**Kick-off: cobot screwdriving cell**

Customers who assemble small castings still drive the screws by hand. They want a bench-sized cell with a collaborative six-axis arm, one that an operator can load while standing beside it. We will build 50 a year, arm included. Only the arm's control cabinet (48 V, 24 V and bus) and the teach pendant (290 × 190 mm, 1.5 kg) are in hand.

**The work**
- The first part is an aluminium casting, 126 × 86 mm and 107 mm high. It takes four M4 × 10 cap screws on a 38 × 59 mm pattern, at 3 N m.
- All four screws go in within 15 s. Screws arrive loose in bags, and the operator refills from the front without tools.
- A rejected screw goes to its own place, and the cell confirms it.
- Duty is two shifts, about 1.5 million screws a year.

**The arm**
- Payload is 5 kg, tool included, at 800 mm from the base axis.
- The tool mount follows ISO 9409-1-50-4-M6, because customers will fit other tools later.

**Safety**
- There is no fence. ISO 10218 and ISO/TS 15066 apply, with at most 140 N on a trapped hand.
- One stop button halts arm, tool and feeding.

**The site**
- Dry assembly hall, one 230 V, 10 A outlet, and air at 6 bar.
- Floor space at rest is 1.5 × 1.2 m. The work surface lies 750 to 950 mm high and bears a person's 1,000 N on its edge.
- The cell weighs 250 kg at most and moves by fork truck, on forks of 120 × 35 mm.

**Cost**
Production cost is to stay under €35,000. No process should need tooling that fifty cells a year can't repay.

**Means**
We weld, machine, work sheet metal, print and assemble in house. Outside we have foundries, forges, moulders, extruders, spring and gear makers, coaters and board assemblers.

## Design

## Fifteen seconds for four screws

An M4 × 10 screw needs 10 / 0.7 = 14 turns, or 0.9 s at 1,000 rpm. I allow 1.2 s for the arm's move and 0.4 s for the bit to go out and back. That makes 2.5 s a screw and 10 s a part.

| Choice | Option | Result |
|---|---|---|
| Screw supply | Bit fetches each screw from a presenter | About 1.7 s more per screw: 17 s, too slow |
| | **Air blows each screw through a hose to the tool** | 10 s |
| Tool on the flange | In line with the last axis | 2.8 kg about 320 mm from axis 5: 8.8 N m, most of a small wrist joint's 11 |
| | **Across the flange** | Bit 82.3 + 27 = 109 mm from axis 5 |
| Feeder | On the worktop | Takes 298 × 358 mm where the arm works |
| | **Under it, on a pull-out tray** | Keeps the floor space small |

The arm stands near the middle of the back and the workpiece in front of it. The farthest screw is 579 mm from the base axis, the reject cup 432 mm.

## Six axes from two joint sizes

The links are 425 and 392 mm long, and the wrist adds 95 mm, so the stretched arm reaches 912 mm. There the payload asks 5 × 9.81 × 0.912 = 45 N m of the shoulder. I estimate 55 N m more for the arm itself.

The large joint has a 1.4 N m frameless motor and a 101:1 strain wave gear: 1.4 × 101 × 0.75 = 106 N m, which I rate at 105 N m steadily, and 150 N m at peak. Using it at the wrists too would add about 7.5 kg near 0.85 m, or 63 N m, which the shoulder can't hold. So axes 4 to 6 get a small joint, whose gear allows 11 N m steadily and 28 N m at peak.

Each size serves three axes, which gives 150 housings of each a year. That suits sand casting. A die for each size would be hard to repay, and milling from solid would cut away most of a hollow tee. The castings have 4.5 and 4 mm walls, and their seats and ports are machined.

Every joint has a sprung brake pin that catches a star on the motor shaft. The star slips in a clutch, which limits the blow on the gear.

## Coupling links where no key reaches

The links meet between shoulders 11.5 mm apart (8.5 at the wrists), where a straight key can't reach axial screws. Instead a two-part V clamp wedges two lips together with two tangential screws, and a dowel sets the angle. A rubber ring covers the clamp.

## A thrust that the wrist can bear

The bit must pass through the jaws that hold the screw, so it has its own 60 mm air stroke. At 4 bar the piston gives 415 mm² × 0.4 = 166 N. Less 25 N of seals and 102 N of return spring, plus 11 N of weight, about 50 N reaches the screw. The bit is never more than √(95² + 109²) = 145 mm from a wrist axis, so this asks 7.3 of the 11 N m that a small joint gives steadily.

The worst push comes at the start of the stroke with the relief valve at 4.3 bar and the seals at their lightest, 19 N: 178 − 19 + 11 − 53 = 117 N, under the 140 N limit. The bit comes only 13 mm out of the jaws.

A key in a slot carries the spindle's torque, and rubber bumpers end the stroke. A thumb screw frees the nose for a bit change.

## One screw at a time

A 254 mm vibrating bowl lines the screws up. Its three leaves give 3 × 12EI/L³ = 850 N/mm over 42 mm of free length. With about 2.1 kg of effective mass that is near the magnet's 100 Hz; tuning follows on the first unit.

A shuttle takes one screw sideways and drops it into the hose. The hose's 8 mm bore passes a 7 mm head, and a screw 14 mm long can't turn over in it.

The tray slides out by 400 mm, which brings the bowl's centre 31 mm in front of the worktop.

## A bench to lean on and lift

Bolted aluminium profile would need a connector at each of more than thirty joints. Welded steel tube, 50 × 50 × 3, serves the cost aim better and is three times as stiff for its section.

A person on the front edge loads the first rail with about 1,240 N. At mid-span that gives 1,240 × 1,074 / 4 / 7,900 = 42 MPa. The 12 mm top overhangs this rail by 110 mm and sees 23 MPa if 200 mm of its width carries the load. The back edge is worse: the last rail sits 15 mm lower to make room for the arm's pad, so the top overhangs the middle rail by 218 mm. That gives 45 MPa in the top and, with 1,470 N, 50 MPa in that rail.

The arm's bolts go through the top into a 15 mm steel pad. At 150 N m each bears 150 / (2 × 0.093) = 0.8 kN.

| Pieces | Material | Process and what it asks |
|---|---|---|
| Joint housings, elbow | aluminium A356 | Sand cast; stock on the machined ports |
| Lids, bowl, reject cup and its funnel | PA12 | Sintered; free shapes without tools |
| Motor shafts | steel C45 | Turned; seal track hardened and ground |
| Output flanges, carriers, V clamps | aluminium 7075-T6 | Turned, drilled |
| Arm tubes and their flanges | aluminium 6061-T6 | Sawn or turned; bonded and pinned |
| Barrel | aluminium 6061-T6 | Turned; clamp seat and ram guide in one chucking |
| Nose, jaws | alloy steel 42CrMo4 | Machined, hardened where screws rub |
| Frame | mild steel S235 | Sawn or laser cut, welded, coated |
| Top, tray, fixture base, pallet | aluminium 6061-T6 | Laser cut; edges chamfered |
| Feeder cover | steel DC01 | Laser cut, folded, welded |
| Feed rail; shuttle | steel C45; brass C360 | Machined; unlike metals slide together |

Motors, gears, bearings, encoders, spindle, torque controller, slides, valves and sensors are bought.

## Lines that move

Two power cores and a bus pair run from joint to joint through the hollow shafts, where they twist. The tool's four lines run outside, in guides behind the tubes. The feed hose is laid in bends of 80 mm radius or more, so that it doesn't flatten onto the screw's head. With these lines fitted, the safety settings hold the axes to narrower ranges, which still cover fixture and cup.

## Building and servicing it

1. Weld, drill and coat the frame; fit feet, terminal box, valves and controller.
2. Build the feeder on its tray and slide it in. Add top, fixture and post.
3. Build, wire and test each joint on the bench.
4. Couple the arm from the base outward, plug in the leads, then close the lids.
5. Clamp on the screwdriver and lay the lines.

Drive boards come out from under the lids. Gear and motor are bonded in or buried, so a worn joint is exchanged whole.

## Check against the brief

| Target | Verdict |
|---|---|
| Four screws in 15 s | To be tested; 10 s worked out |
| 3 N m | Met: spindle rated 4 N m |
| 5 kg at 800 mm | To be tested; about 100 of 105 N m at 912 mm. The arm's own 55 N m is an estimate, and must first be worked out from the weights of its parts |
| ISO 9409-1-50-4-M6 | Met in circle, threads, centring and locating hole. A pin fixed in the flange would ask every other tool for a hole, so it is pressed into the tool bracket and slides into the flange |
| 140 N on a hand | Bit 117 N by calculation; its impact and the arm's own force to be tested |
| ISO/TS 15066 | Missed: 117 N on the bit's tip of 7.8 mm² is 15 N/mm², far too much for a hand. A sleeve round the jaws is still to be worked out |
| ISO 10218 | Not shown: the risk assessment, and the performance level of the stop and of the arm's safety settings, are still to be done |
| One stop for all | To be tested: tool, feeder and air stop at once, and the arm loses power after 0.5 s |
| Front refill without tools | Met: hand latch and hinged lid |
| Rejects confirmed | To be tested: a sensor in the cup's wall would see only a screw that drops close past its face, so a funnel leads every screw through an inductive ring sensor. A screw is √(14² + 5.5²) = 15 mm across at most and the funnel's bore 21 mm; that none jams there is to be tested. The funnel lifts out to empty the cup |
| 1.5 million screws a year | To be tested, once the lives of gears, seals, return spring and twisting leads are worked out |
| 230 V, 10 A; 6 bar | Met: about 760 W, 3.3 A in work, and 1,230 W, 5.4 A with the arm's 48 V and 24 V at their limits; the bit's stroke takes 4 bar |
| 1.5 × 1.2 m | Met by the bench alone: about 1.31 × 1.02 m with hoses. Open with the arm's cabinet, which must still be measured and given a place |
| Surface 750 to 950 mm | Met: 860 mm |
| 1,000 N on the edge | Met: 50 MPa at most in the frame, which yields at 235, and 45 in the top, which yields at 240 |
| 250 kg | Estimated 220 kg; to be weighed |
| Forks 120 × 35 mm | Met: pockets 144 × 44 mm inside |
| €35,000 | Open: not costed, which must be done before release; two shared joint sizes, sand castings and a welded frame serve it |

Weak spots, none of them settled yet:
- The return spring reaches about 890 MPa each stroke, with little fatigue margin. It is a wear part, and its fatigue life must set when it is exchanged; if that comes too often, it needs a longer spring with less stress.
- The part's 4.5 mm holes leave an M4 screw 0.25 mm. A nest with 0.2 mm of room all round, on a pallet with holes 0.2 mm over their pins, would let the farthest screw stray 0.2 + 0.18 = 0.38 mm. So two spring plungers press the part against two fixed sides of the nest, with 15 N each against 0.25 × (14 + 2 × 15) = 11 N of friction. The pallet's holes are reamed 0.05 mm over their pins, which leaves 0.05 mm in all. On its way down the part rubs on both plungers and both sides with 0.25 × 4 × 15 = 15 N, more than its weight of 14 N, so the operator must press it down onto the nest's floor. Trials must show that the screws find their threads.
- The force on a hand is low, but the bit's tip is small and its pressure high. The risk assessment must cover those 13 mm. A sprung sleeve round the jaws must close the gap to the part or the cup, and the bit may come out only while it does. The sleeve's room and its push on the wrist have to be worked out.
- In the corners of the axis ranges the hose bends too tightly, so screws may be blown only with the tool plumb or at rest. The cell's control must lock the blast in all other poses.

The model that follows doesn't have the sleeve round the jaws yet, and it can't be released without it: the sleeve protects a hand.

design.py (build123d, millimetres) builds the pieces and their assembly, and ends with product, the parts list, where each made piece names the folder of its shop programs. Its other words: bodies: what moves as one, the first standing still; joins: how the copies of a body hold; joints: a tree, each at 0 in the pose drawn; stops: copies that meet at the end of a range; couples: gears, screws, belts and cables; springs: their two ends; cables: drawn only; order: each copy with the way it comes from, and how far; show: about six seconds of the product at work; yearly: how many are made in a year; spec: the ratings, loads, sizes and flows of such a product; drives: what moves each axis; tools: tool points with their payload. Part 1 of 6:

FILE: design.py
"""Cobot screwdriving cell: a 5 kg six-axis arm with a blow-fed screwdriver on a welded bench, with feeder, fixture and pendant post."""

from collections import defaultdict, namedtuple
from contextlib import contextmanager
from math import cos, hypot, radians, sin, tan
from types import SimpleNamespace

from build123d import *


# ---------------------------------------------------------------- standard threads and screw heads
PITCH = {2: 0.4, 2.5: 0.45, 3: 0.5, 4: 0.7, 5: 0.8, 6: 1, 8: 1.25, 10: 1.5, 12: 1.75}
CLEARANCE = {2: 2.4, 2.5: 2.9, 3: 3.4, 4: 4.5, 5: 5.5, 6: 6.6, 8: 9, 10: 11}
CAP_HEAD = {2: (3.8, 1.5), 2.5: (4.5, 2), 3: (5.5, 2.5), 4: (7, 3), 5: (8.5, 4), 6: (10, 5), 8: (13, 6), 10: (16, 8)}  # ISO 4762: head, key
BUTTON_HEAD = {3: (5.7, 2), 4: (7.6, 2.5), 5: (9.5, 3), 6: (10.5, 4), 8: (14, 5)}  # ISO 7380: head, key
WASHER = {3: (3.2, 7, 0.5), 8: (8.4, 16, 1.6)}  # ISO 7089: bore, outside, thickness
SUNK_HEAD = 2.24  # ISO 10642: head over thread
LEAD_IN = 0.5
EDGE_BREAK = 0.5  # the chamfer on cut edges that a hand meets
PLAY = 0.02  # on the radius of a pilot
PRESS = 0.005  # on the radius of a bearing's seat
DOWEL_PRESS, DOWEL_PLAY = 0.03, 0.05  # a dowel's seat is reamed so much under size, and the hole that it locates so much over
STRETCH, SQUEEZE = 0.021, 0.12  # of rubber rings
BOND, TUBE_BOND = 0.03, 0.15  # on the radius of a bonded seat: between turned faces, and on a drawn tube
CLINCH = {3: (4.2, 6.3, 1.5), 4: (5.4, 7.9, 2)}  # self-clinching nut: hole, body, height
RIVET_NUT, RIVET_NUT_THREAD = (9, 13, 1.5, 11.5), 6.5  # M6, as set: hole, head, its thickness, length behind it
LOCK_NUT = {3: (5.5, 2.4, 4), 4: (7, 3.2, 5)}  # ISO 10511: across flats, thread, height
EARTH_STUD, TERMINAL_T, TERMINAL_REACH = 10, 0.8, 18
X, Y, Z = (1, 0, 0), (0, 1, 0), (0, 0, 1)
LEFT, FRONT, DOWN = (-1, 0, 0), (0, -1, 0), (0, 0, -1)
Bore = namedtuple("Bore", "at along d depth tap pitch thread sink ream blind", defaults=(0, 0, 0, 0, False, False))

# ---------------------------------------------------------------- arm: links and pose
SHOULDER_HEIGHT, SHOULDER_OFFSET, ELBOW_OFFSET = 89.2, 135.85, 121.35
UPPER_ARM, FOREARM, WRIST_OFFSET, FLANGE_OFFSET = 425, 392.25, 94.65, 82.3
POSE = (8, 181.5, 274.5, 141, 45, -113)  # housing against output, axes 1 to 6
SCREW_POSES = ((-15.2, 11.6, -5.6, 20, -45, 16), (-20.2, 8.2, 5.1, -15, -45, -11.8))  # from there to two screws of the workpiece
# The bare arm turns 360 each way. With the tool's lines on it, these limits, from POSE, are locked in its safety settings, for jogging too; fixture and reject cup lie within them.
CELL_LIMITS = ((-90, 30), (-20, 30), (-45, 45), (-45, 45), (-75, 15), (-45, 45))
RATIO = 101
TRACK_FILLET = 0.8  # between the hardened track of a motor shaft and its collar
STACK_ROOM = 0.3  # the carrier's foot stands outside the stator's stack, and seats on the housing alone
RIM_SLANT = 22  # the lids sit on a slanted rim
GASKET, LID_GAP, CAST_STOCK, PORT_BLEND = 3, 2, 1.5, 3
CARRIER_ANGLES, STANDOFF_ANGLES, SOLENOID_ANGLE, LEAD_ANGLE, MOTOR_PLUG_ANGLE, NUT_SCREW_ANGLE = (45, 135, 225, 315), (60, 180, 300), 97, 270, 240, 215
BOARD_TURN, BUS_ANGLE, OPTICAL_ANGLE, MAGNETIC_ANGLE = 30, 120, 330, 150  # the board's own x lies BOARD_TURN before the port
BOARD_NOTCH, LEAD_NOTCH, BRAKE_PLUG_H, BRAKE_BEND = 14, 6, 8, 3  # all plugs go in from the lid's side; the harness's plugs pass the wide notch, and motor and brake leads lie in the others
CORES = (("red", 2.2, -2.3), ("black", 2.2, 0), ("white", 2, 2.3))  # +48 V, return and bus pair: colour, diameter, lane in the harness
BOARD_T, TOP_STANDOFF, STANDOFF_AF, STANDOFF_STUD = 1.6, 8, 5.5, 6
SOLENOID_D, SOLENOID_H, SOLENOID_THREAD, SOLENOID_STUD, BRAKE_PIN, BRAKE_GUIDE, BRAKE_LIFT, STAR_ARMS = 10, 12, 4, 3, 4, 9, 3, 4
FLANK, PILOT_LEN, PILOT_WALL, V_CLAMP_ROOM, V_CLAMP_SPLIT = 15, 3, 3, 0.4, 1  # couplings: the slant of the lips, the pilot, and the room that the clamp draws into


def joint_size(**sizes):
    """One size of joint. z runs from the output to the lid, the side port looks along x"""
    j = SimpleNamespace(**sizes)
    j.port_r = j.r - 0.5
    j.band_r = j.port_r - j.band
    j.out = j.mouth - 0.5  # the gear's output face
    j.seat = j.out + j.gear_len  # the gear's seat in the housing
    j.stack_z = j.seat + j.winding + 2
    j.deck = j.stack_z + j.stack  # the carrier's seat
    j.roof = j.deck + j.winding + 1
    j.carrier_top = j.deck + j.carrier_t
    j.star_z = j.carrier_top + SOLENOID_H + 1
    j.nut_z = j.star_z + j.star_t + 1
    j.disc_z = j.nut_z + j.nut_h + 0.5
    j.board_z = j.carrier_top + j.standoff
    j.post_top = j.board_z + BOARD_T + TOP_STANDOFF
    j.lid_floor = j.post_top + j.lid_screw - 4
    j.web_z = j.out - j.web
    j.parting = -j.land / 2  # where a coupling's faces meet, from its outer shoulder
    j.pin_angle = 180 + 180 / j.gear_screws
    j.holder_r = j.stator_r - j.stator_rim + 1.5
    j.star_tip = j.solenoid_at + 1
    j.notch_at = j.board_r - 0.5  # where leads pass the board's rim
    j.brake_plug_at = j.notch_at - 2 * BRAKE_BEND
    j.port_plug_at = j.notch_at - 2 * j.bend
    j.front_z = j.web_z + j.tube_seat + 0.5
    j.wave_z = j.front_z + j.front[2] + j.wave_screw + 1.5
    return j


LARGE = joint_size(
    name="Large", r=59, wall=4.5, mouth=-62, face=-64.5, port=SHOULDER_OFFSET - 64.5, rim=36, port_room=51.5, port_wall=4.5,  # housing
    land=11.5, band=1.7, pilot_r=33, neck_r=46, lip_r=49, lip=2.2, pin=(5, 12), ring_screw=3, ring_len=12, ring_at=53.6, ring_seat=4, ring_sink=6.5,  # coupling
    frame=25, gear_r=55, gear_len=34, gear_ring=24, gear_circle=51, gear_screw=4, gear_screws=12, gear_turn=0, gear_screw_len=30,  # strain wave unit
    out_r=42.5, out_bore=32, out_circle=38.5, out_screw_len=12, out_grip=3.5, web=5, wave_h=14, wave_bore=14, wave_circle=18, wave_screw=3, wave_screw_len=20,
    stator_r=42.5, stack=13, winding=5.5, gap_r=31.5, rotor_bore=25.5, stator_rim=2, seal=(45, 52, 4), holder_wall=3,  # frameless motor, and the seal between it and the gear
    front=(25, 37, 7), rear=(30, 42, 7), preload=(35, 41.6, 0.5, 2, 75),  # bearings 6805 and 6806, and their wave washer: bore, outside, sheet, working height, N
    shaft_bore=10.5, nut_thread=27, nut_pitch=1, nut_r=19, nut_h=6.5, nut_screw=(3, 5),
    carrier_r=52, carrier_t=10, carrier_circle=47, carrier_screw=3, carrier_screw_len=16,
    solenoid_at=32.5, cushion=2, block_screw=(4, 20), block_screw_at=(45, 10), star_t=2, star_arm=(10, 3), star_root=(20, 6), star_hub=(14.5, 10), wave_t=0.5, waves=5, wave_load=360,  # brake
    tube_r=9.5, tube_wall=1.5, tube_seat=4, disc_r=24, disc_bore=24, standoff=30, standoff_circle=46, board_r=51, lid_screw=16,
    bend=10, shaft_plug_at=22, plug_h=21, seats=(-5.5, -0.5, 7), phase_lead=1.6, motor_plug_at=39.5, motor_plug_h=22, motor_pitch=5.08,  # plugs: radius, height as mated, and the cores' places in them
    lid=((59, 0, 45, 18), (55.5, 2, 55, 11.5), (48, 6, 64.5, 4), (40, 9, 69, 0)),  # sections: radius, shift, height, slant
    gear_mean=108, rated=105, peak=150)  # 1.4 N m x 101 x 0.75
SMALL = joint_size(
    name="Small", r=38.5, wall=4, mouth=-44.5, face=-46.5, port=WRIST_OFFSET - 46.5, rim=24, port_room=32, port_wall=3.5,
    land=8.5, band=1, pilot_r=18, neck_r=28.5, lip_r=30.5, lip=1.6, pin=(4, 10), ring_screw=2.5, ring_len=8, ring_at=34.3, ring_seat=3, ring_sink=5.5,
    frame=14, gear_r=35, gear_len=23.5, gear_ring=15, gear_circle=32, gear_screw=3, gear_screws=8, gear_turn=22.5, gear_screw_len=20,
    out_r=25, out_bore=18.5, out_circle=22, out_screw_len=8, out_grip=2.5, web=3.5, wave_h=8, wave_bore=8, wave_circle=10, wave_screw=2, wave_screw_len=12,
    stator_r=25, stack=8, winding=4, gap_r=17.5, rotor_bore=13, stator_rim=1.2, seal=(25, 32, 4), holder_wall=1,
    front=(15, 24, 5), rear=(17, 26, 5), preload=(21.4, 25.6, 0.3, 1.4, 40),  # bearings 6802 and 6803
    shaft_bore=5.5, nut_thread=14, nut_pitch=0.75, nut_r=12, nut_h=4.5, nut_screw=(2.5, 4),
    carrier_r=33, carrier_t=8, carrier_circle=29, carrier_screw=2.5, carrier_screw_len=12,
    solenoid_at=22, cushion=0, block_screw=(3, 18), block_screw_at=(27.5, 8.5), star_t=1.5, star_arm=(7, 3), star_root=(12.5, 4), star_hub=(9, 6), wave_t=0.3, waves=3, wave_load=55,
    tube_r=5, tube_wall=1, tube_seat=3, disc_r=16, disc_bore=12.5, standoff=25, standoff_circle=28.5, board_r=32.5, lid_screw=12,
    bend=7, shaft_plug_at=17.5, plug_h=16.5, seats=(-4, 0, 6.5), phase_lead=1.2, motor_plug_at=25.5, motor_plug_h=17.5, motor_pitch=3,
    lid=((38.5, 0, 32, 18), (37, 1, 42, 11.5), (32, 3.5, 51, 4), (26, 6, 55, 0)),
    gear_mean=11, rated=11, peak=28)  # the gear sets the limit
LID_WALL, LID_BOSS, LID_LIP, WAVE_HEIGHT, DISC_T, MAGNET_RING, LEAD_HOLE, HOLDER_T, BEARING_WALL = 2.5, 9, (0.7, 3), 1.3, 1, 3, 6, 1.5, 2
BASE_R, BASE_T, BASE_CIRCLE, BASE_SINK, BASE_PIN = 74.5, 13, 66, 8, 8  # four M8 on a 132 circle
BASE_BORE, BASE_ROOM, BASE_LEAD, BASE_WAY, BASE_FLAT = 43, 11, 7, (9, 6.5), 72  # the cores' hole and its height, and the flat for the socket's block
SOCKET_BLOCK, SOCKET_Z, SOCKET_SCREW_Y = (20, 34, 23), 12, 13  # length, width, height
BASE_SOCKET, BASE_CABLE_PLUG = (16, 7, 18, 4, 12, 10), (17, 42)  # the socket's thread and its length, hexagon and its height, nose and its length; the plug's diameter and length
BASE_H = SHOULDER_HEIGHT + LARGE.face
UPPER_TUBE_R, UPPER_TUBE_WALL, UPPER_FLOOR, UPPER_SLEEVE, UPPER_SLEEVE_R = 43, 3, 2, 16, 47
UPPER_TUBE = UPPER_ARM - 2 * (LARGE.port + UPPER_FLOOR)
TUBE_PIN, TUBE_PIN_AT = (4, 8), 9.5  # two cross pins at each end of a tube set the axes parallel, and bear the torque with the glue
ELBOW_MOUTH, ELBOW_NECK, ELBOW_WALL = ELBOW_OFFSET + LARGE.face, 72, 4.5
ELBOW_ROWS = (((58.5, 45), (-58.5, 45), 58.5), ((58.7, 43.5), (-55, 15), 56), ((59.2, 42), (-38, -16), 52),
              ((60, 40.3), (-6, -36), 47), ((61.2, 39), (30, -40), 42), ((62.5, 38), (62.5, -38), 38))  # inner point, outer point, half width
FORE_TUBE_R, FORE_TUBE_WALL, FORE_COLLAR, FORE_PLUG = 37.5, 2.5, 3, 18
FORE_TUBE = FOREARM - ELBOW_NECK - SMALL.port - 2 * FORE_COLLAR
FLANGE_R, FLANGE_CIRCLE, FLANGE_RECESS, FLANGE_PIN, FLANGE_FLOOR, FLANGE_NOSE = 31.5, 25, 15.75, 6, 12, 7  # ISO 9409-1-50-4-M6
FLANGE_H, FLANGE_SOCKET_Z = FLANGE_OFFSET + SMALL.face, -16.5
FLANGE_ROOM, CONVERTER = 32.5, (-12, -7, 12, 7, 10)  # the tool socket's 24 V supply, inside the flange

# ---------------------------------------------------------------- screwdriver: z along the bit, x away from the tool flange
TOOL_OFFSET, STROKE = 27, 60
BARREL_R, BARREL_TOP, BARREL_END, GUIDE_R, CYLINDER_R, ROD_R = 19, 66, -177, 16.05, 14, 8
BULKHEAD_TOP, BULKHEAD_LOW, SEAL_R, SEAL_H, AIR_PORT_Z, AIR_SPOT, VENT_Z = -43, -48, 12, 5, -56.5, (11, 1), -160
KEY_Z, KEY_SLOT, SPINDLE_LOCK_Z, BARREL_PIN, BARREL_PIN_Z = 33, 8.1, 55, (5, 10), -25
KEY, KEY_SINK, KEY_FLOOR = (8, 7, 20), (6, 2.4), 14  # DIN 6885 C; at 6 N m its greased flank presses the slot with 12 MPa, and its pocket with 23
BUMPER_LEN, BUMPER_T, BUMPER_X, BUMPER_CORNER = 8, 3, 16.2, 3.5  # 90 Shore A, 60 N/mm: it takes the ram's 51 mJ in 2 mm, with under 150 N
STROKE_SENSOR_Z = (42, -31)  # each sees one end of the key: home within 2 mm, forward within 6
ADAPTER_LOW, ADAPTER_TOP, ADAPTER_ROOM, ROD_THREAD, SPINDLE_THREAD, THREAD_LEN = 20, 60, 9.5, 14, 24, 11
PISTON_TOP, PISTON_LOW, PISTON_BORE, PISTON_MOUTH, RING_ROOT, RING_WIDTH = -60, -67, 5.25, 7, 12.2, 2.7  # the ring, 24 x 2, is stretched on its root and squeezed by a tenth
SPRING_GUIDE_R, SPRING_GUIDE, SEAT_TOP = 11, 18, -168  # a spigot on the piston, and one on the spring's seat, keep the coils off the bore
SPINDLE_R, SPINDLE_STEPS, CHUCK_Z, CHUCK_TOP, HEX = 15.75, (152, 168, 195, 214), 34, 80, 6.35  # 1/4 inch hexagon, ISO 1173
HOLDER_R, HOLDER_END, BIT_TOP, BIT_TIP, BIT_R, BIT_MAGNET, BIT_NECK = 5, -86, -62, -214, 2.4, (6, 3), (4, 30)
BIT_GROOVE_Z, BIT_GROOVE_R, DETENT_BALL, DETENT_BAND = BIT_TOP - 9.5, 2.38, 2.5, (0.4, 6)  # the groove of ISO 1173 E 6.3; the holder's ball, and its spring band
NOSE_TOP, NOSE_SPIGOT, NOSE_FUNNEL, NOSE_R, NOSE_CONE, NOSE_END, NOSE_TIP_R, NOSE_SCREW_Z, THUMB_SCREW = -157, 8, (7, 12), 16, -216, -236, 10, -172, (4, 16, 16, 3.5)
JUNCTION, BRANCH_ANGLE, BRANCH_SEAT, BRANCH_FACE, BRANCH_SPOT, FEED_BORE, FEED_TUBE_D, FEED_TUBE = -228, 26, 17, 24, 15, 8, 10, 54
TUBE_SEAT, UNION_D, UNION_LEN, UNION_LAP, RING_SENSOR_LEN = FEED_TUBE_D + 0.1, 15, 28, 10, 8
JAW_T, JAW_FLOOR, JAW_SLOT_TOP, JAW_PIVOT, JAW_TIP, JAW_OPEN, JAW_SPRING_Z, JAW_POCKET = 10, 6.5, -183.5, (10.5, -212), -261, 4, -191, 3
JAW_TAIL, JAW_BACK, JAW_GRIP, JAW_RAMP_Z, JAW_RAMP, JAW_PIN = -187, 14, 2.1, -248, 25, 20
# The return spring is shot-peened, for millions of strokes. It gives 53 N (460 MPa) at home and 102 N (890 MPa) forward. Against it stand 45 N at most: the ram's 11, the ring's 11, the rod seal's 8 to 20 and the cable's 3.
RETURN_SPRING = dict(wire=2, outer=26.8, active_coils=13, free_length=165, fitted_length=PISTON_LOW - SEAT_TOP)
JAW_SPRING = dict(wire=0.7, outer=4.8, active_coils=5, free_length=10, fitted_length=8)  # the jaws hold 10 N; the blast of 0.8 bar pushes 3 N
STROKE_BAR, RELIEF_BAR, BLAST_BAR = 4, 4.3, 0.8
AIR_AXIS, AIR_REACH, AIR_BODY = 12, 18.5, 10.5  # push-in elbow M5 for 4 mm tube
CLAMP_LOW, CLAMP_TOP, CLAMP_HALF, CLAMP_GAP, CAP_TOP, CAP_RELIEF, PILOT_H, BRACKET_FLOOR = -38, 50, 31, 0.02, 27, 22, 3, -21  # the halves shut on each other, so they can't pinch the ram's guide
CLAMP_SCREWS, SENSOR_BOX_Z, RELIEF_HALF, BRACKET_SINK = [(y, z) for y in (-25.5, 25.5) for z in (-31, 41)], 8.5, 5, 11

# ---------------------------------------------------------------- what guides the hoses and cables
CLIP_W, CLIP_T, CLIP_REACH, BUNDLE, TOOL_CLIP_AT = 10, 1.2, 7, 18, (20, 32)  # P-clips: band, and from its screw to its eye; the eye for a bundle of lines
TRAY_CLIP_AT, PANEL_CLIP_AT, TOP_CLIP_X = (496, 635), (584, 565), 700
GUIDE_EYE, GUIDE_W, GUIDE_PAD, GUIDE_T, GUIDE_SHARES, GUIDE_TURNS = 20, 8, 30, 2, ((0.3, 0.42), (0.45, 0.6)), (220, 160)  # guides that are stuck behind the upper arm and the forearm

# ---------------------------------------------------------------- bench: the origin lies under the top's near corner
TOP_L, TOP_W, TOP_T, TOP_Z, TOP_CORNER = 1270, 790, 12, 860, 25
NOTCH, GROMMET, GROMMET_D, POST_HOLE, POST_HOLE_D = (510, 595, 34), (705, 655), 60, (120, 630), 25
ROBOT = (530, 716)
TUBE, TUBE_WALL, TUBE_CORNER, PAD_T = 50, 3, 5, 12
LEG_X, LEG_Y, LEG_LOW = (73, 1197), (33, 693), 48
UNDERSIDE = TOP_Z - TOP_T
LOWER_Z, UPPER_Z = 130, UNDERSIDE - TUBE / 2  # middles of the rails
LOWER_TOP, UPPER_LOW = LOWER_Z + TUBE / 2, UPPER_Z - TUBE / 2
LOWER_Y, UPPER_Y = (83, 685), (135, 547, LEG_Y[1])
INSIDE_X = (LEG_X[0] + TUBE / 2, LEG_X[1] - TUBE / 2)
PANEL_Y, PANEL_T, PANEL_BACK, PANEL_LOW, HANGER_LOW, HANGER_RAIL_Z, PANEL_RAIL_Z, INNER_POST_X = UPPER_Y[1], 3, UPPER_Y[1] - 12, 550, 410, 435, 287, 875
FRONT_POST_X, FRONT_POST_TOP, SWITCH_PLATE, SWITCH_AT = 635, 748, (62, 6), (552, 10, 850)
FORK_X, FORK_W, FORK_Y = (350, 920), 150, (75, 710)
LUG, LUG_X, ROBOT_PAD = (75, 40, 6), (250, 1020), (150, 786, 15)  # the pad's width, back edge and thickness
PAD_RIB, PAD_RIB_X = (10, 30), 65  # two ribs under it tie the rails together
CONTROLLER, CONTROLLER_POST_Y, CONTROLLER_PLATE = (880, 20, 430, 1020, 329, 775), 360, (880, 470, 1215, 740, 6)
CONTROLLER_SCREWS = [(x, z) for x in (905, 995) for z in (495, 715)]
TERMINAL_BOX, VALVE_BLOCK, REGULATOR = (1036, 578, 250, 400, 160), (530, 690, 110, 70, 50), (420, 690, 50, 140, 55)  # x, z, width, height, depth
# The terminal box has three DIN rails of 210 for 400 mm of parts, and 140 of room over them for a safety relay of 120: 24 V at the top, the stop circuit and 48 V in the middle, 230 V below a barrier.
BOX_LID, BOX_SCREW_EDGE, BOX_GLAND, GLAND_COLUMNS, GLAND_ROWS = 25, 15, (17, 16), (55, 85, 115), (170, 135, 100, 0, -130)  # columns from the box's back, rows from its middle
MAIN_SWITCH, MAINS_INLET, CABINET_SOCKET = (50, 130, 48, 20), (-50, 130, 40, 12), (-50, 0, 40, 20)  # on its lid: across, down, size, height
FOOT_D, FOOT_H, FOOT_STEM = 45, 14, 60

# ---------------------------------------------------------------- pendant post
SLOT_NUT, SLOT_NUT_END = (22, 13.5, 6.4), 8
PROFILE, PROFILE_SLOT, PROFILE_LIP, PROFILE_DEEP, PROFILE_CORE = 40, 8.2, 4.5, 12.2, 6.8  # slot 8 profile
UPRIGHTS, POST_LEN = ((40, 475), (40, 710), (54, 625)), 625
FOOT_BAR, HEAD_PLATE = (14, 450, 76, 735, 20), (16, 455, 74, 730, 10)
FOOT_BAR_SCREWS = ((56, 515), (56, 580), (56, 668))
POST_EYES, POST_EYE = ((26, 610), (26, 648)), (4, 8, 20, 3.5)  # two eyes to hang a lead on: thread, its length, ring, wire
POST_LOW = TOP_Z + FOOT_BAR[4]
POST_TOP = POST_LOW + POST_LEN
POST_FACE, POST_PLATE_T, JOINING_H, SCALLOP, JOINING_SLOT, SPARE_HOLE_U = UPRIGHTS[0][0] - PROFILE / 2, 5, 55, 22, (-16, 10, 16, 18, 3), 29
POST_Y, POST_SPAN = (UPRIGHTS[0][1] + UPRIGHTS[1][1]) / 2, UPRIGHTS[1][1] - UPRIGHTS[0][1]
WIRE_D, WIRE_X, WIRE_Y, WIRE_Z, WIRE_SEAT, CROSS_WIRE = 5, 28, (530, 580, 630, 680), (945, 1020, 1095, 1170), 5, 168
PENDANT, PENDANT_AT, PENDANT_PLATE_H, PENDANT_SCREWS = (290, 190, 38), (577, 1362), 130, [(y, v) for y in (510, 555) for v in (-50, 50)]
LIGHT_AT, LIGHT_R, LIGHT_STEPS, LIGHT_BRACKET = (-15, 677, 1473), 24, (0, 26, 78, 122, 158), (50, 56, 35, 3)

# ---------------------------------------------------------------- fixture and reject cup
FIXTURE, PALLET = (368, 40, 590, 349, 20), (386, 52, 570, 337, 15)
FIXTURE_Z = TOP_Z + FIXTURE[4]
PALLET_Z = FIXTURE_Z + PALLET[4]
FIXTURE_SCREWS, PALLET_PINS = [(x, y) for x in (405, 553) for y in (185, 315)], ((548, 95), (548, 260))
PIN_HEADS, PIN_SHANK, PIN_LAND, PIN_NOSE, PIN_PLAY = (12, 10), (8, 16), 2, 12, 0.05  # a round pin and a diamond pin, unequal and with short lands
NEST_KEY, NEST_KEY_AT = (6, 16), (455, 150)  # the workpiece seats one way round only
NEST_PLUNGER, NEST_PLAY = (5, 12), 0.4  # thread and length; two plungers press the workpiece across this play, against the nest's left and back sides. It is drawn free, in the middle; the arm is taught on a pressed one
HANDLE_X, HANDLE_Y, HANDLE_SPAN, HANDLE_H = (480, 445), (62, 305), 80, 40
NEAR_BLOCK, FAR_BLOCK, NEST = (388, 66, 420, 110, 150), (404, 248, 490, 280, 125), (425, 100, 515, 246, 30)
WORKPIECE, NEST_FLOOR, WORK_COVER = (435, 110, 505, 236, 83), 20, (437, 135, 495, 210, 24)
CUP_AT, CUP_R, CUP_H, CUP_WALL, CUP_FLOOR, CUP_TURN = (180, 462), (30, 38), 118, 3, 5, 145
CUP_SENSOR, CUP_SPOUT = (25, 44, 16, 68), (21, 66, 90)  # the ring sensor's bore, outside, height and place over the cup's foot; the funnel's bore, and where that ends and begins

# ---------------------------------------------------------------- tray
TRACK_X, TRACK_Y, TRACK = (140, 604), (58, 690), (40, 60, 5)
TRAY_MID, TRACK_Z = sum(TRACK_Y) / 2, LOWER_TOP + RIVET_NUT[2]
SLIDE_T, SLIDE_H, SLIDE_L, SLIDE_BACK, SLIDE_Z, TRAY_TRAVEL = 12.7, 45, 500, 6, 192, 400
TRAY_X = (TRACK_X[0] + TRACK[2] + SLIDE_T, TRACK_X[1] - TRACK[2] - SLIDE_T)
TRAY_Y, TRAY_Z, TRAY_T, TRAY_SIDE, HAND_SLOT = (70, 650), 176, 10, (35, 3, 512), (285, 96, 460, 132)
TRACK_SCREW, LOCK = (12, 301), (31, 290)  # from the track's corner, from its middle
LOCK_TRAVEL, LOCK_THREAD, LOCK_RISE, LOCK_HOLE, LOCK_RAMP = 6, 20, 8, 7, (30, 4.5, 5)  # the ramp's slope, its height, and its width inward of the pin
SLIDE_SCREWS, SIDE_SCREWS, SIDE_FOOT_SCREWS = (-200, 0, 200), (-239, 239), (-220, 0, 220)

# ---------------------------------------------------------------- feeder, from the cover's near lower corner
FEEDER_BASE_T, FEEDER_RIM, COVER_L, COVER_W, COVER_T, COVER_FOOT, COVER_SCREW = 16, 7, 284, 344, 2, 13.5, 8.5
FEEDER_AT = (252, 168, TRAY_Z + FEEDER_BASE_T)
CREASE_Z, EAVE, RIDGE, SILL = 160, (12, 226), (136, 244), (196, 150)
LID_T, LID_SLOPE, LID_OPEN, HINGE_LEAF, HINGE_T, KNUCKLE_R, HINGE_Y = 4, 10, 180, 20, 1.2, 2.8, (52, 112, 172, 232, 292)
HINGE_HOLES, HINGE_PIN, KNUCKLES = 11.4, 3.2, 15
DOOR, NAME_PLATE, CONTROL_STRIP = (10, 12, 334, 150, 1.5), (135, 45, 205, 90, 1), (36, 12, 52, 152, 3)
KNOB_AT, LAMP_AT, FEEDER_SOCKETS = (19, 92), (19, 132), [*[(80, z) for z in (20, 48, 88, 122)], (19, 57)]
PLATE_RIVET, RIVET_EDGE, TRIM, TRIM_STEP, DIAL_TICKS, DIAL_STEP = 2, 4, (5, 4), (3.6, 6), 11, 27  # the trim's width and thickness, and how far its outer edge lies from the cheek's
BOWL_AT, BOWL_R, BOWL_FOOT_R, BOWL_Z, BOWL_H, BOWL_WALL, BOWL_HUB, TRACK_W, TRACK_TOP, TRACK_TURNS = (142, 201), 127, 104, 138, 66, 4, 12, 9, 52, 2
BUFFER_D, BUFFER_H, BUFFER_STUD, BUFFER_NUT, BUFFER_CIRCLE, WEIGHT_R, WEIGHT_H, CARRIER_R, CARRIER_T = 25, 20, 18, 6, 80, 100, 35, 95, 10
LEAF, LEAF_SLANT, LEAF_CIRCLE, LEAF_SCREW, SPRING_BLOCK, BLOCK_H, MAGNET, ARMATURE_T = (25, 74, 1.6), 15, 75, 29, 25, 16, (60, 50, 61), 11  # the bowl rings near the magnet's 100 Hz
LEAF_FREE, LEAF_CLAMP_T = 42, 6  # block and clamp end in one line, so the leaves bend over the same length both ways: 850 N/mm under 2.1 kg
BOWL_SLEEVE, BOWL_PIN, BOWL_PINS = (20, 32, 2), (6, 14), ((0, 35), (0, -30))  # the sleeve's outside, its flange and that one's thickness
RAIL, RAIL_H, RAIL_SLOT, SLOT_DEEP, RAIL_MOUTH, RAIL_POST, POST_T = (221, 60, 254, 102), 30, 4.4, 12, (5.6, 3), (61, 101), 12  # for M4 x 10 cap screws
RAIL_Z, RAIL_Y, SPOUT_GAP, SPOUT_HALF, SPOUT_SLOT, SPOUT_ROOF, WIPER_H = BOWL_Z + TRACK_TOP - 0.5, 87, 1.5, 6.5, 4.6, (48, 2), 5
CYLINDER_SIDE, CYLINDER_LEN, CYLINDER_PITCH, CYLINDER_PORT, ROD_OUT, SHUTTLE_STROKE = 27.5, 45, 16, 6, 4.5, 10  # compact cylinder 12 x 10
DROP_LAP, ROD_SOCKET, ROD_STUD = 2, 6.5, 5  # how far the shuttle laps the drop when it is back; the recess for the rod's end, and how deep the stud goes beyond it
PICK_X, DROP_X, POCKET_D, WAY_X, WAY_DEEP, RIB = 233.5, 238.5, 7.8, (230.2, 244.5), 12.5, (3.7, 5)  # where a screw enters the shuttle, and where it drops; the rib's width and height
ESCAPEMENT_CAP, HEAD_WAY, RAIL_SENSOR = (221, 68, 254, 96, 8), (8, 4.8), (5, 15)
FEED_CONTROL, COVER_EARTH_AT, BASE_EARTH_AT = (130, 14, 240, 62, 70), (235, 125), (108, 52)


# ================================================================ sketches and holes that many pieces use
def outline(points, plane=Plane.XY):
    """A closed sketch through corners (u, v) or (u, v, radius)."""
    with BuildSketch() as sketch:
        with BuildLine():
            Polyline(*[p[:2] for p in points], close=True)
        make_face()
        for u, v, radius in (p for p in points if len(p) > 2):
            fillet(sketch.vertices().sort_by_distance((u, v, 0))[0], radius)
    return plane * sketch.sketch


def half_section(points):
    """The sketch of a turned piece, from (radius, z)."""
    return outline(points, Plane.XZ)


def ring(inner, outer, z0, z1):
    return [(inner, z0), (outer, z0), (outer, z1), (inner, z1)]


def rectangle(u0, v0, u1, v1, radius=0):
    return [(u, v, radius) if radius else (u, v) for u, v in ((u0, v0), (u1, v0), (u1, v1), (u0, v1))]


def middle(box):
    return (box[0] + box[2]) / 2, (box[1] + box[3]) / 2


def polar(radius, angle, z=0):
    return (radius * cos(radians(angle)), radius * sin(radians(angle)), z)


def spaced(count, first=0):
    return [first + k * 360 / count for k in range(count)]


def plain(at, along, d, depth, ream=False, blind=False):
    return Bore(tuple(at), tuple(along), d, depth, ream=ream, blind=blind)


def clear(at, along, screw, depth):
    return plain(at, along, CLEARANCE[screw], depth)


def sunk(at, along, screw, depth, below=0):
    return Bore(tuple(at), tuple(along), CLEARANCE[screw], depth, sink=SUNK_HEAD * screw + 2 * below)


def tapped(at, along, screw, thread, pitch=0, through=False):
    pitch = pitch or PITCH[screw]
    return Bore(tuple(at), tuple(along), round(20 * (screw - pitch)) / 20, thread + (0 if through else 2.5 * pitch), screw, pitch, thread)


def drill(bores):
    """Cuts the holes into the part that is being built; threads stand at their major diameter."""
    tools = []
    for b in bores:
        mouth = Plane(b.at, z_dir=b.along)
        tools.append(Solid.make_cylinder(b.d / 2, b.depth, mouth))
        if b.tap:
            tools.append(Solid.make_cylinder(b.tap / 2, b.thread, mouth))
        if b.blind:
            tools.append(Solid.make_cone(b.d / 2, 0, 0.3 * b.d, mouth.offset(b.depth)))
        if b.sink:
            tools.append(Solid.make_cone(b.sink / 2, b.d / 2, (b.sink - b.d) / 2, mouth))
    add(tools, mode=Mode.SUBTRACT)


def block(x0, y0, z0, x1, y1, z1, mode=Mode.ADD):
    with Locations(((x0 + x1) / 2, (y0 + y1) / 2, (z0 + z1) / 2)):
        Box(abs(x1 - x0), abs(y1 - y0), abs(z1 - z0), mode=mode)


def rod(at, along, d, length, mode=Mode.ADD):
    add(Solid.make_cylinder(d / 2, length, Plane(at, z_dir=along)), mode=mode)


def hexagon(across, plane):
    with BuildSketch() as sketch:
        RegularPolygon(across / 2, 6, major_radius=False)
    return plane * sketch.sketch


def slab(x0, y0, z0, x1, y1, z1):
    with BuildPart() as piece:
        block(x0, y0, z0, x1, y1, z1)
    return piece.part


def turned(profile, bores=()):
    with BuildPart() as piece:
        revolve(half_section(profile), Axis.Z)
        if bores:
            drill(bores)
    return piece.part


def end_edges(piece):
    """The edges of the lowest and of the highest face."""
    faces = piece.faces().sort_by(Axis.Z)
    return faces[0].edges() + faces[-1].edges()


def plate(corners, thickness, bores=(), windows=(), edge_break=0):
    with BuildPart() as piece:
        extrude(outline(corners), thickness, dir=Z)
        for window in windows:
            extrude(outline(window), thickness, dir=Z, mode=Mode.SUBTRACT)
        if edge_break:
            chamfer(end_edges(piece), edge_break)
        if bores:
            drill(bores)
    return piece.part


# ================================================================ standard parts
def cap_screw(d, length):
    head, key = CAP_HEAD[d]
    with BuildPart() as screw:
        revolve(half_section([(0, -length), (d / 2, -length), (d / 2, 0), (head / 2, 0), (head / 2, 0.9 * d), (head / 2 - 0.1 * d, d), (0, d)]), Axis.Z)
        extrude(hexagon(key, Plane.XY.offset(d)), -0.55 * d, mode=Mode.SUBTRACT)
    return screw.part


def sunk_screw(d, length):
    head = SUNK_HEAD * d / 2
    with BuildPart() as screw:
        revolve(half_section([(0, -length), (d / 2, -length), (d / 2, d / 2 - head), (head, 0), (0, 0)]), Axis.Z)
        extrude(hexagon(BUTTON_HEAD[d][1], Plane.XY), -0.42 * d, mode=Mode.SUBTRACT)
    return screw.part


def button_screw(d, length):
    head, key = BUTTON_HEAD[d]
    with BuildPart() as screw:
        revolve(half_section([(0, -length), (d / 2, -length), (d / 2, 0), (head / 2, 0), (head / 2, 0.1 * d), (0.42 * head, 0.33 * d), (0.65 * key, 0.55 * d), (0, 0.55 * d)]), Axis.Z)
        extrude(hexagon(key, Plane.XY.offset(0.55 * d)), -0.35 * d, mode=Mode.SUBTRACT)
    return screw.part


def set_screw(d, length):
    with BuildPart() as screw:
        rod((0, 0, 0), DOWN, d, length)
        extrude(hexagon(d / 2, Plane.XY), -length / 2, mode=Mode.SUBTRACT)
    return screw.part


def thin_nut(d, across, height):
    with BuildPart() as nut:
        extrude(hexagon(across, Plane.XY), height)
        rod((0, 0, 0), Z, d, height, Mode.SUBTRACT)
    return nut.part


def lock_nut(d):
    across, metal, height = LOCK_NUT[d]
    with BuildPart() as nut:
        extrude(hexagon(across, Plane.XY), metal)
        rod((0, 0, metal), Z, 0.94 * across, height - metal)
        rod((0, 0, 0), Z, d, height, Mode.SUBTRACT)
    return nut.part


def clinch_nut(d):
    hole, body, height = CLINCH[d]
    return turned([(d / 2, -0.9), (hole / 2, -0.9), (hole / 2, 0), (body / 2, 0), (body / 2, height), (d / 2, height)])


def make_rivet_nut():
    """As set; the collar that folds out behind the wall is left off"""
    hole, head, thick, length = RIVET_NUT
    return turned([(3, -length), (hole / 2, -length), (hole / 2, 0), (head / 2, 0), (head / 2, thick), (3.6, thick), (3.6, RIVET_NUT_THREAD - length), (3, RIVET_NUT_THREAD - length)])


def thumb_screw(d, length, head, height):
    return turned([(0, -length), (d / 2, -length), (d / 2, 0), (head / 2, 0), (head / 2, height - 0.4), (head / 2 - 0.4, height), (0, height)])


def clip_eye(d):
    return (CLIP_REACH + d / 2, 0, d / 2 + CLIP_T)


def p_clip(d):
    """Its screw stands at the origin, and the line runs through it along y."""
    x, _, z = clip_eye(d)
    with BuildPart() as clip:
        block(-CLIP_W / 2, -CLIP_W / 2, 0, x, CLIP_W / 2, 2 * CLIP_T)
        rod((x, -CLIP_W / 2, z + 0.1), Y, d + 2 * CLIP_T, CLIP_W)
        rod((x, -CLIP_W / 2, z), Y, d, CLIP_W, Mode.SUBTRACT)
        drill([clear((0, 0, 0), Z, 4, 2 * CLIP_T)])
    return clip.part


def guide_eye(radius):
    return radius + GUIDE_T + GUIDE_EYE / 2


def hose_guide(radius):
    """A self-adhesive saddle for a tube, with an eye that the lines slide in."""
    with BuildPart() as guide:
        rod((0, 0, -GUIDE_PAD / 2), Z, 2 * (radius + GUIDE_T), GUIDE_PAD)
        block(0, -GUIDE_PAD / 2, -GUIDE_PAD, 2 * radius, GUIDE_PAD / 2, GUIDE_PAD, Mode.INTERSECT)
        rod((guide_eye(radius), 0, -GUIDE_W / 2), Z, GUIDE_EYE + 3, GUIDE_W)
        for x, r in ((0, radius + BOND), (guide_eye(radius) + 0.2, GUIDE_EYE / 2)):
            rod((x, 0, -GUIDE_PAD / 2), Z, 2 * r, GUIDE_PAD, Mode.SUBTRACT)
    return guide.part


def make_earth_stud(): return turned(ring(0, 2, 0, EARTH_STUD))


def make_ring_terminal():
    with BuildPart() as terminal:
        rod((0, 0, 0), Z, 8.5, TERMINAL_T)
        block(0, -1.7, 0, 8, 1.7, TERMINAL_T)
        rod((7, 0, 2.2), X, 4.2, TERMINAL_REACH - 7)
        rod((7, 0, 2.2), X, 2.6, TERMINAL_REACH - 7, Mode.SUBTRACT)
        rod((0, 0, 0), Z, 4.3, TERMINAL_T, Mode.SUBTRACT)
    return terminal.part


def washer(d):
    bore, outside, thick = WASHER[d]
    return turned(ring(bore / 2, outside / 2, 0, thick))


def dowel(d, length):
    return turned([(0, 0), (0.4 * d, 0), (d / 2, 0.1 * d), (d / 2, length - 0.1 * d), (0.4 * d, length), (0, length)])


def bearing_ring(size, outer):
    bore, outside, width = size
    step = 0.16 * (outside - bore)
    r = bore / 2 + step + 0.04 * outer
    race = [(r, 0), (r, width / 2 - step), (r + step, width / 2), (r, width / 2 + step), (r, width)]
    return turned([*race, *[((outside if outer else bore) / 2, z) for z in (width, 0)]])


def standoff(length):
    with BuildPart() as post:
        extrude(hexagon(STANDOFF_AF, Plane.XY), length)
        rod((0, 0, 0), DOWN, 3, STANDOFF_STUD)
        rod((0, 0, length), DOWN, 3, STANDOFF_STUD, Mode.SUBTRACT)
    return post.part


# ================================================================ the joint module, in two sizes
def port_frame(j):
    return Pos(j.port, 0, 0) * Rot(0, 90, 0)


def rim_plane(j):
    return Plane((0, 0, j.rim), x_dir=(cos(radians(RIM_SLANT)), 0, sin(radians(RIM_SLANT))), z_dir=(-sin(radians(RIM_SLANT)), 0, cos(radians(RIM_SLANT))))


def seen_from(frame, at, along):
    return tuple((frame * Pos(*at)).position), tuple((frame * Pos(*along)).position - frame.position)


def flank(j, radius):
    """A lip's thickness at that radius."""
    return j.lip + (j.lip_r - radius) * tan(radians(FLANK))


def lip(j, way, shoulder=0):
    """A coupling's lip, from its face over its slanted back to its shoulder. way: 1 on the side with the pilot, -1 on the port's."""
    face = shoulder + j.parting
    return [(j.lip_r, face), (j.lip_r, face + way * j.lip), (j.neck_r, face + way * flank(j, j.neck_r)), (j.neck_r, face + way * j.land / 2)]


def port_end(j, shoulder=0):
    """A port's corners, from its neck round its lip into the bore for the pilot."""
    face = shoulder + j.parting
    return [*lip(j, -1, shoulder)[::-1], (j.pilot_r + LEAD_IN, face), (j.pilot_r, face - LEAD_IN)]


def spigot_end(j, shoulder=0):
    """The corners of what goes on a port, from its bore round the pilot and the lip to its neck."""
    r, face = j.pilot_r - PLAY, shoulder + j.parting
    return [(j.pilot_r - PILOT_WALL, face - PILOT_LEN), (r - LEAD_IN, face - PILOT_LEN), (r, face - PILOT_LEN + LEAD_IN), (r, face), *lip(j, 1, shoulder)]


def port_seat(j):
    """What is turned off a cast port."""
    floor = j.parting - PILOT_LEN - LEAD_IN
    return [(0, 0), (j.r + 1, 0), (j.r + 1, -j.land), *port_end(j), (j.pilot_r, floor), (0, floor)]


def port_bores(j, frame=Location(), depth=0):
    """The hole for the dowel that clocks a coupling."""
    return [plain(*seen_from(frame, polar(j.out_circle, j.pin_angle, j.parting), DOWN), j.pin[0] + DOWEL_PLAY, depth or j.land / 2 + j.port_wall, True)]


def spigot_bores(j, top, shoulder=0):
    return [plain(polar(j.out_circle, j.pin_angle, shoulder + j.parting), Z, j.pin[0] - DOWEL_PRESS, top - shoulder - j.parting, True)]


def v_clamp_profile(j):
    half, cheek, floor = j.land / 2 - 0.2, j.neck_r + V_CLAMP_ROOM, j.lip_r + V_CLAMP_ROOM
    side = [(j.band_r, half), (cheek, half), (cheek, flank(j, cheek)), (floor, flank(j, floor))]
    return side + [(r, -z) for r, z in side[::-1]]


def v_clamp_bores(j):
    """The screw's hole at one end, the thread for the other half's screw at the other, and the room for the head."""
    split_face = V_CLAMP_SPLIT / 2
    return [clear((j.ring_at, split_face, 0), Y, j.ring_screw, j.ring_seat), tapped((-j.ring_at, split_face, 0), Y, j.ring_screw, j.ring_len - j.ring_seat + 0.5),
            plain((j.ring_at, j.ring_seat, 0), Y, j.ring_sink, j.r / 2)]


def v_clamp(j):
    with BuildPart() as half:
        revolve(half_section(v_clamp_profile(j)), Axis.Z)
        split(bisect_by=Plane.ZX.offset(V_CLAMP_SPLIT / 2))
        drill(v_clamp_bores(j))
    return half.part


def housing_seats(j):
    """The machined bores: slide ring, gear, seal holder, stator and bearing carrier."""
    return [(0, j.mouth), (j.gear_r + 1, j.mouth), (j.gear_r + 1, j.mouth + 3), (j.gear_r + PLAY, j.mouth + 3), (j.gear_r + PLAY, j.seat), (j.holder_r, j.seat), (j.holder_r, j.seat + HOLDER_T),
            (j.stator_r - j.stator_rim, j.seat + HOLDER_T), (j.stator_r - j.stator_rim, j.stack_z), (j.stator_r + BOND, j.stack_z), (j.stator_r + BOND, j.deck),
            (j.carrier_r + PLAY, j.deck), (j.carrier_r + PLAY, j.deck + 2), (0, j.deck + 2)]


def housing_bores(j):
    return ([tapped(polar(j.gear_circle, a, j.seat), Z, j.gear_screw, 2 * j.gear_screw) for a in spaced(j.gear_screws, j.gear_turn)]
            + [tapped(polar(j.carrier_circle, a, j.deck), DOWN, j.carrier_screw, 2.4 * j.carrier_screw) for a in CARRIER_ANGLES] + port_bores(j, port_frame(j)))


def housing_room(j, past=0):
    """The cored room: the lid's well, and the port, which opens into it above the motor's bulkhead."""
    top, floor = j.rim + j.r, j.deck + 2
    with BuildPart() as room:
        rod((0, 0, 0), X, 2 * j.port_room, j.port - j.land - j.port_wall)
        block(-j.r, -j.r, -j.r, j.port, j.r, floor, Mode.SUBTRACT)
        rod((0, 0, 0), X, 2 * (j.pilot_r - CAST_STOCK), j.port + past)
        block(-j.r, -j.r, -j.r, j.r, j.r, floor, Mode.SUBTRACT)
        rod((0, 0, floor), Z, 2 * (j.r - j.wall), top - floor)
    return room.part


def housing_tee(j, reach):
    """The barrel and the port that blends into it, before their ends are cut."""
    with BuildPart() as tee:
        rod((0, 0, -reach), Z, 2 * j.r, 2 * reach)
        rod((0, 0, 0), X, 2 * j.port_r, reach)
        fillet(tee.edges().filter_by(GeomType.BSPLINE), PORT_BLEND)
    return tee.part


def housing(j):
    with BuildPart() as casting:
        add(housing_tee(j, 2 * j.r))
        block(-2 * j.r, -2 * j.r, j.mouth, j.port, 2 * j.r, 2 * j.r, Mode.INTERSECT)
        split(bisect_by=rim_plane(j), keep=Keep.BOTTOM)
        add(housing_room(j), mode=Mode.SUBTRACT)
        revolve(half_section(housing_seats(j)), Axis.Z, mode=Mode.SUBTRACT)
        revolve(port_frame(j) * half_section(port_seat(j)), Axis.X, mode=Mode.SUBTRACT)
        drill(housing_bores(j))
    return casting.part


def lid_section(radius, shift, height, slant):
    with BuildSketch() as sketch:
        Ellipse(radius / cos(radians(slant)), radius)
    return Pos(shift, 0, height + shift * tan(radians(slant))) * Rot(0, -slant, 0) * sketch.sketch


def lid(j):
    foot = j.rim + LID_GAP / cos(radians(RIM_SLANT))
    with BuildPart() as room:
        loft([lid_section(j.r - 3.5, 0, foot - 1, RIM_SLANT), *[lid_section(r - LID_WALL * (1 - k / 5), x, z - LID_WALL * (k + 2) / 5, s) for k, (r, x, z, s) in enumerate(j.lid)]])
        for angle in STANDOFF_ANGLES:
            rod(polar(j.standoff_circle, angle, j.post_top), Z, LID_BOSS, j.r, Mode.SUBTRACT)
    with BuildPart() as cover:
        loft([lid_section(j.r, 0, foot, RIM_SLANT), *[lid_section(*row) for row in j.lid]])
        extrude(lid_section(j.r + LID_LIP[0], 0, foot, RIM_SLANT), LID_LIP[1], dir=Z)
        add(room.part, mode=Mode.SUBTRACT)
        for angle in STANDOFF_ANGLES:
            rod(polar(j.standoff_circle, angle, j.post_top), Z, LID_BOSS - 0.5, j.lid_floor - j.post_top - 1)
        drill([clear(polar(j.standoff_circle, a, j.post_top), Z, 3, j.r) for a in STANDOFF_ANGLES])
        drill([plain(polar(j.standoff_circle, a, j.lid_floor), Z, 6.4, j.r) for a in STANDOFF_ANGLES])
    return cover.part


def gasket(j):
    with BuildPart() as seal:
        with BuildSketch():
            Ellipse(j.r / cos(radians(RIM_SLANT)), j.r)
            Ellipse((j.r - j.wall) / cos(radians(RIM_SLANT)), j.r - j.wall, mode=Mode.SUBTRACT)
        extrude(amount=GASKET)
    return seal.part


def output_flange_profile(j):
    seat, top, pilot = j.front[1] / 2 + PLAY, j.front_z + j.front[2], j.out_bore - PLAY
    return [(j.tube_r + BOND, j.web_z), (j.pilot_r - PILOT_WALL, j.web_z), *spigot_end(j, j.face), (j.port_r, j.face), (j.port_r, j.out), (pilot, j.out), (pilot, j.out + 1.5),
            (pilot - LEAD_IN, j.out + 2), (seat + 3, j.out + 2), (seat + 3, top), (seat + LEAD_IN, top), (seat, top - LEAD_IN), (seat, j.front_z), (seat - 2, j.front_z),
            (seat - 2, j.front_z - 0.5), (j.tube_r + BOND, j.front_z - 0.5)]


def output_flange_bores(j):
    return [clear(polar(j.out_circle, a, j.out - j.out_grip), Z, j.gear_screw, j.out_grip) for a in spaced(j.gear_screws)] + spigot_bores(j, j.out, j.face)


def output_flange_sinks(j):
    face = j.face + j.parting
    return [plain(polar(j.out_circle, a, face), Z, 2 * j.gear_screw, j.out - j.out_grip - face) for a in spaced(j.gear_screws)]

def ground_seats(j):
    """Radius and ends of the motor shaft's ground seats: both bearings, the seal's track and the code disc."""
    return [*[(size[0] / 2 + PRESS, z, z + size[2]) for size, z in ((j.front, j.front_z), (j.rear, j.roof))],
            (j.seal[0] / 2, j.wave_z + j.wave_h, j.stack_z - 4 - 0.75 * TRACK_FILLET), (j.disc_bore / 2 - PLAY, j.disc_z, j.disc_z + DISC_T)]


def seal_track(j):
    """The corners of the zone round the seal's lip that is induction hardened to 55 HRC, and then plunge ground."""
    r = j.seal[0] / 2 + 1
    return [[-r, -r, j.seat - j.seal[2] - 1], [r, r, j.seat]]


def motor_shaft_profile(j):
    (front, rear, track, pilot), rotor, nut = [seat[0] for seat in ground_seats(j)], j.rotor_bore - BOND, j.nut_thread / 2
    wave, hub, collar, end = j.wave_bore - PLAY, j.wave_z + j.wave_h, j.stack_z - 2, j.disc_z + DISC_T
    return [(j.shaft_bore, j.front_z), (front - 0.3, j.front_z), (front, j.front_z + 0.3), (front, j.front_z + j.front[2]), (wave, j.front_z + j.front[2]), (wave, hub), (track - LEAD_IN, hub), (track, hub + 1.5),
            (track, collar - 2, TRACK_FILLET), (rotor + 1.5, collar - 2), (rotor + 1.5, collar), (rotor, collar), (rotor, j.deck + 1.5), (rotor - LEAD_IN, j.deck + 2), (rear + 1.2, j.deck + 2),
            (rear + 1.2, j.roof), (rear, j.roof), (rear, j.roof + j.rear[2]), (rear - 0.2, j.roof + j.rear[2] + 0.5), (rear - 0.2, j.star_z), (nut, j.star_z), (nut, j.disc_z - 0.3), (nut - 0.3, j.disc_z),
            (pilot, j.disc_z), (pilot, end), (j.shaft_bore, end)]


def seal_holder_profile(j):
    rim, seat, top, low = j.holder_r - BOND, j.seal[1] / 2, j.seat + HOLDER_T, j.seat - j.seal[2] - LEAD_IN
    hub, bore = seat + j.holder_wall, j.seal[0] / 2 + 1.5
    return [(seat + 0.3, low), (hub, low), (hub, j.seat + 0.3), (rim, j.seat + 0.3), (rim, top - 0.3), (rim - 0.3, top), (bore, top), (bore, j.seat), (seat, j.seat), (seat, low + LEAD_IN)]


def motor_shaft_bores(j):
    return [tapped(polar(j.wave_circle, a, j.wave_z + j.wave_h), Z, j.wave_screw, j.wave_screw_len - j.wave_h + 1) for a in spaced(4)]


def carrier_profile(j):
    """The rear bearing's outer ring slides in it, under the wave washer that preloads both bearings."""
    seat, pilot, top, lid_bore = j.rear[1] / 2 + PRESS, j.carrier_r, j.roof + j.rear[2] + j.preload[3], j.preload[0] / 2
    boss, foot = j.rear[1] / 2 + BEARING_WALL, j.stator_r + STACK_ROOM
    return [(foot, j.deck), (pilot - LEAD_IN, j.deck), (pilot, j.deck + LEAD_IN), (pilot, j.carrier_top), (boss, j.carrier_top), (boss, top + 1.5), (lid_bore, top + 1.5),
            (lid_bore, top), (seat, top), (seat, j.roof + LEAD_IN), (seat + LEAD_IN, j.roof), (foot, j.roof)]


def brake_block_outline(j):
    """The block bears the solenoid up to the star, so that the star's blow (0.35 J in a large joint, 0.06 in a small one) goes into two screws and not into the stud."""
    (u, v), d = j.block_screw_at, j.block_screw[0]
    return rectangle(j.rear[1] / 2 + BEARING_WALL + 0.4, -v - d - 0.5, u + d + 0.5, v + d + 0.5, d)


def brake_block_bores(j):
    u, v = j.block_screw_at
    return [*[clear((u, s * v, SOLENOID_H), DOWN, j.block_screw[0], SOLENOID_H) for s in (-1, 1)], plain((j.solenoid_at, 0, SOLENOID_H), DOWN, SOLENOID_D + 2 * j.cushion + DOWEL_PLAY, SOLENOID_H, True)]


def lead_radius(j):
    return (j.gap_r + j.stator_r) / 2 - 0.5


def carrier_bores(j):
    deck, solenoid = j.carrier_top - j.roof, polar(j.solenoid_at, SOLENOID_ANGLE, j.carrier_top)
    foot = plain(solenoid, DOWN, SOLENOID_D + j.cushion, deck) if j.cushion else tapped(solenoid, DOWN, SOLENOID_THREAD, deck, 0.5, True)  # a cushioned solenoid has room to rock
    return ([clear(polar(j.carrier_circle, a, j.carrier_top), DOWN, j.carrier_screw, j.carrier_t) for a in CARRIER_ANGLES]
            + [tapped(polar(j.standoff_circle, a, j.carrier_top), DOWN, 3, j.carrier_t, through=True) for a in STANDOFF_ANGLES]
            + [tapped(*seen_from(Rot(0, 0, SOLENOID_ANGLE), (*b.at[:2], j.carrier_top), DOWN), j.block_screw[0], j.carrier_t, through=True) for b in brake_block_bores(j)[:2]]
            + [foot, plain(polar(lead_radius(j), LEAD_ANGLE, j.carrier_top), DOWN, LEAD_HOLE, deck)])


def cable_tube_profile(j):
    bore, top = j.tube_r - j.tube_wall, j.board_z - 1
    return [(bore + LEAD_IN, j.web_z - 1.5), (j.tube_r + 2, j.web_z - 1.5), (j.tube_r + 2, j.web_z), (j.tube_r, j.web_z), (j.tube_r, top - 0.3), (j.tube_r - 0.3, top), (bore, top), (bore, j.web_z - 1)]


def star_outline(j):
    """Tapered arms that blend into a wide ring. A stop from full speed strikes one with 1 kN (small: 0.8), which gives 450 MPa (730) at its root."""
    (foot, blend), (hub, corner), (root, end) = j.star_root, j.star_hub, [width / 2 for width in j.star_arm]
    arm = ((foot, -root, blend), (j.star_tip, -end, 1), (j.star_tip, end, 1), (foot, root, blend), (hub, hub, corner))
    corners = []
    for angle in spaced(STAR_ARMS, SOLENOID_ANGLE + 180 / STAR_ARMS):
        u, v = cos(radians(angle)), sin(radians(angle))
        corners += [(r * u - s * v, r * v + s * u, radius) for r, s, radius in arm]
    return corners


def star_bore(j):
    return j.nut_thread + 0.3


def star_nut_profile(j):
    return [(j.nut_thread / 2, 0), (j.nut_r, 0), (j.nut_r, j.nut_h), (j.nut_thread / 2, j.nut_h)]


def star_nut_bores(j):
    """Holes in the rim for a hook spanner, which gets at them under the code disc, and the set screw that locks the nut where the clutch is set."""
    wall = j.nut_r - j.nut_thread / 2
    return [*[plain(polar(j.nut_r, a, j.nut_h / 2), polar(-1, a), 2, 2.5, blind=True) for a in spaced(4, NUT_SCREW_ANGLE)[1:]],
            tapped(polar(j.nut_r, NUT_SCREW_ANGLE, j.nut_h / 2), polar(-1, NUT_SCREW_ANGLE), j.nut_screw[0], wall + 0.5, through=True)]


def slide_ring_profile(j):
    return ring(j.gear_r - 2, j.gear_r + 1 - PLAY, j.out + 0.1, j.mouth + 3)


def on_board(radius, angle):
    """A place round the joint's axis, in the board's own x and y."""
    return polar(radius, angle + BOARD_TURN)[:2]


def board_notches(j):
    """(x, y, d) of the open notches that the harness, the brake's leads and the motor's come up through: the board goes on and off past them."""
    return [(*on_board(j.board_r + 1, a), d) for a, d in ((0, BOARD_NOTCH), (SOLENOID_ANGLE, LEAD_NOTCH), (LEAD_ANGLE, LEAD_NOTCH))]


def board_holes(j):
    """(x, y, d) of the hole over the hollow shaft, and of the standoffs' holes."""
    return [(0, 0, 2 * (j.tube_r - j.tube_wall)), *[(*on_board(j.standoff_circle, a), 3.2) for a in STANDOFF_ANGLES]]


def reader_seats(j):
    return {"optical": (j.disc_r - 2.5, OPTICAL_ANGLE), "magnetic": (j.tube_r + MAGNET_RING + 2.5, MAGNETIC_ANGLE)}


def drive_board(j):
    with BuildPart() as board:
        with BuildSketch():
            Circle(j.board_r)
            for x, y, d in board_notches(j) + board_holes(j):
                with Locations((x, y)):
                    Circle(d / 2, mode=Mode.SUBTRACT)
        extrude(amount=BOARD_T)
    return board.part


def make_large_housing(): return housing(LARGE)
def make_small_housing(): return housing(SMALL)
def make_large_lid(): return lid(LARGE)
def make_small_lid(): return lid(SMALL)
def make_large_gasket(): return gasket(LARGE)
def make_small_gasket(): return gasket(SMALL)
def make_large_output_flange(): return turned(output_flange_profile(LARGE), output_flange_bores(LARGE) + output_flange_sinks(LARGE))
def make_small_output_flange(): return turned(output_flange_profile(SMALL), output_flange_bores(SMALL) + output_flange_sinks(SMALL))
def make_large_v_clamp(): return v_clamp(LARGE)
def make_small_v_clamp(): return v_clamp(SMALL)
def make_large_seal_holder(): return turned(seal_holder_profile(LARGE))
def make_small_seal_holder(): return turned(seal_holder_profile(SMALL))
def make_large_brake_block(): return plate(brake_block_outline(LARGE), SOLENOID_H, brake_block_bores(LARGE))
def make_small_brake_block(): return plate(brake_block_outline(SMALL), SOLENOID_H, brake_block_bores(SMALL))
def make_large_motor_shaft(): return turned(motor_shaft_profile(LARGE), motor_shaft_bores(LARGE))
def make_small_motor_shaft(): return turned(motor_shaft_profile(SMALL), motor_shaft_bores(SMALL))
def make_large_carrier(): return turned(carrier_profile(LARGE), carrier_bores(LARGE))
def make_small_carrier(): return turned(carrier_profile(SMALL), carrier_bores(SMALL))
def make_large_cable_tube(): return turned(cable_tube_profile(LARGE))
def make_small_cable_tube(): return turned(cable_tube_profile(SMALL))
def make_large_brake_star(): return plate(star_outline(LARGE), LARGE.star_t, [plain((0, 0, 0), Z, star_bore(LARGE), LARGE.star_t)])
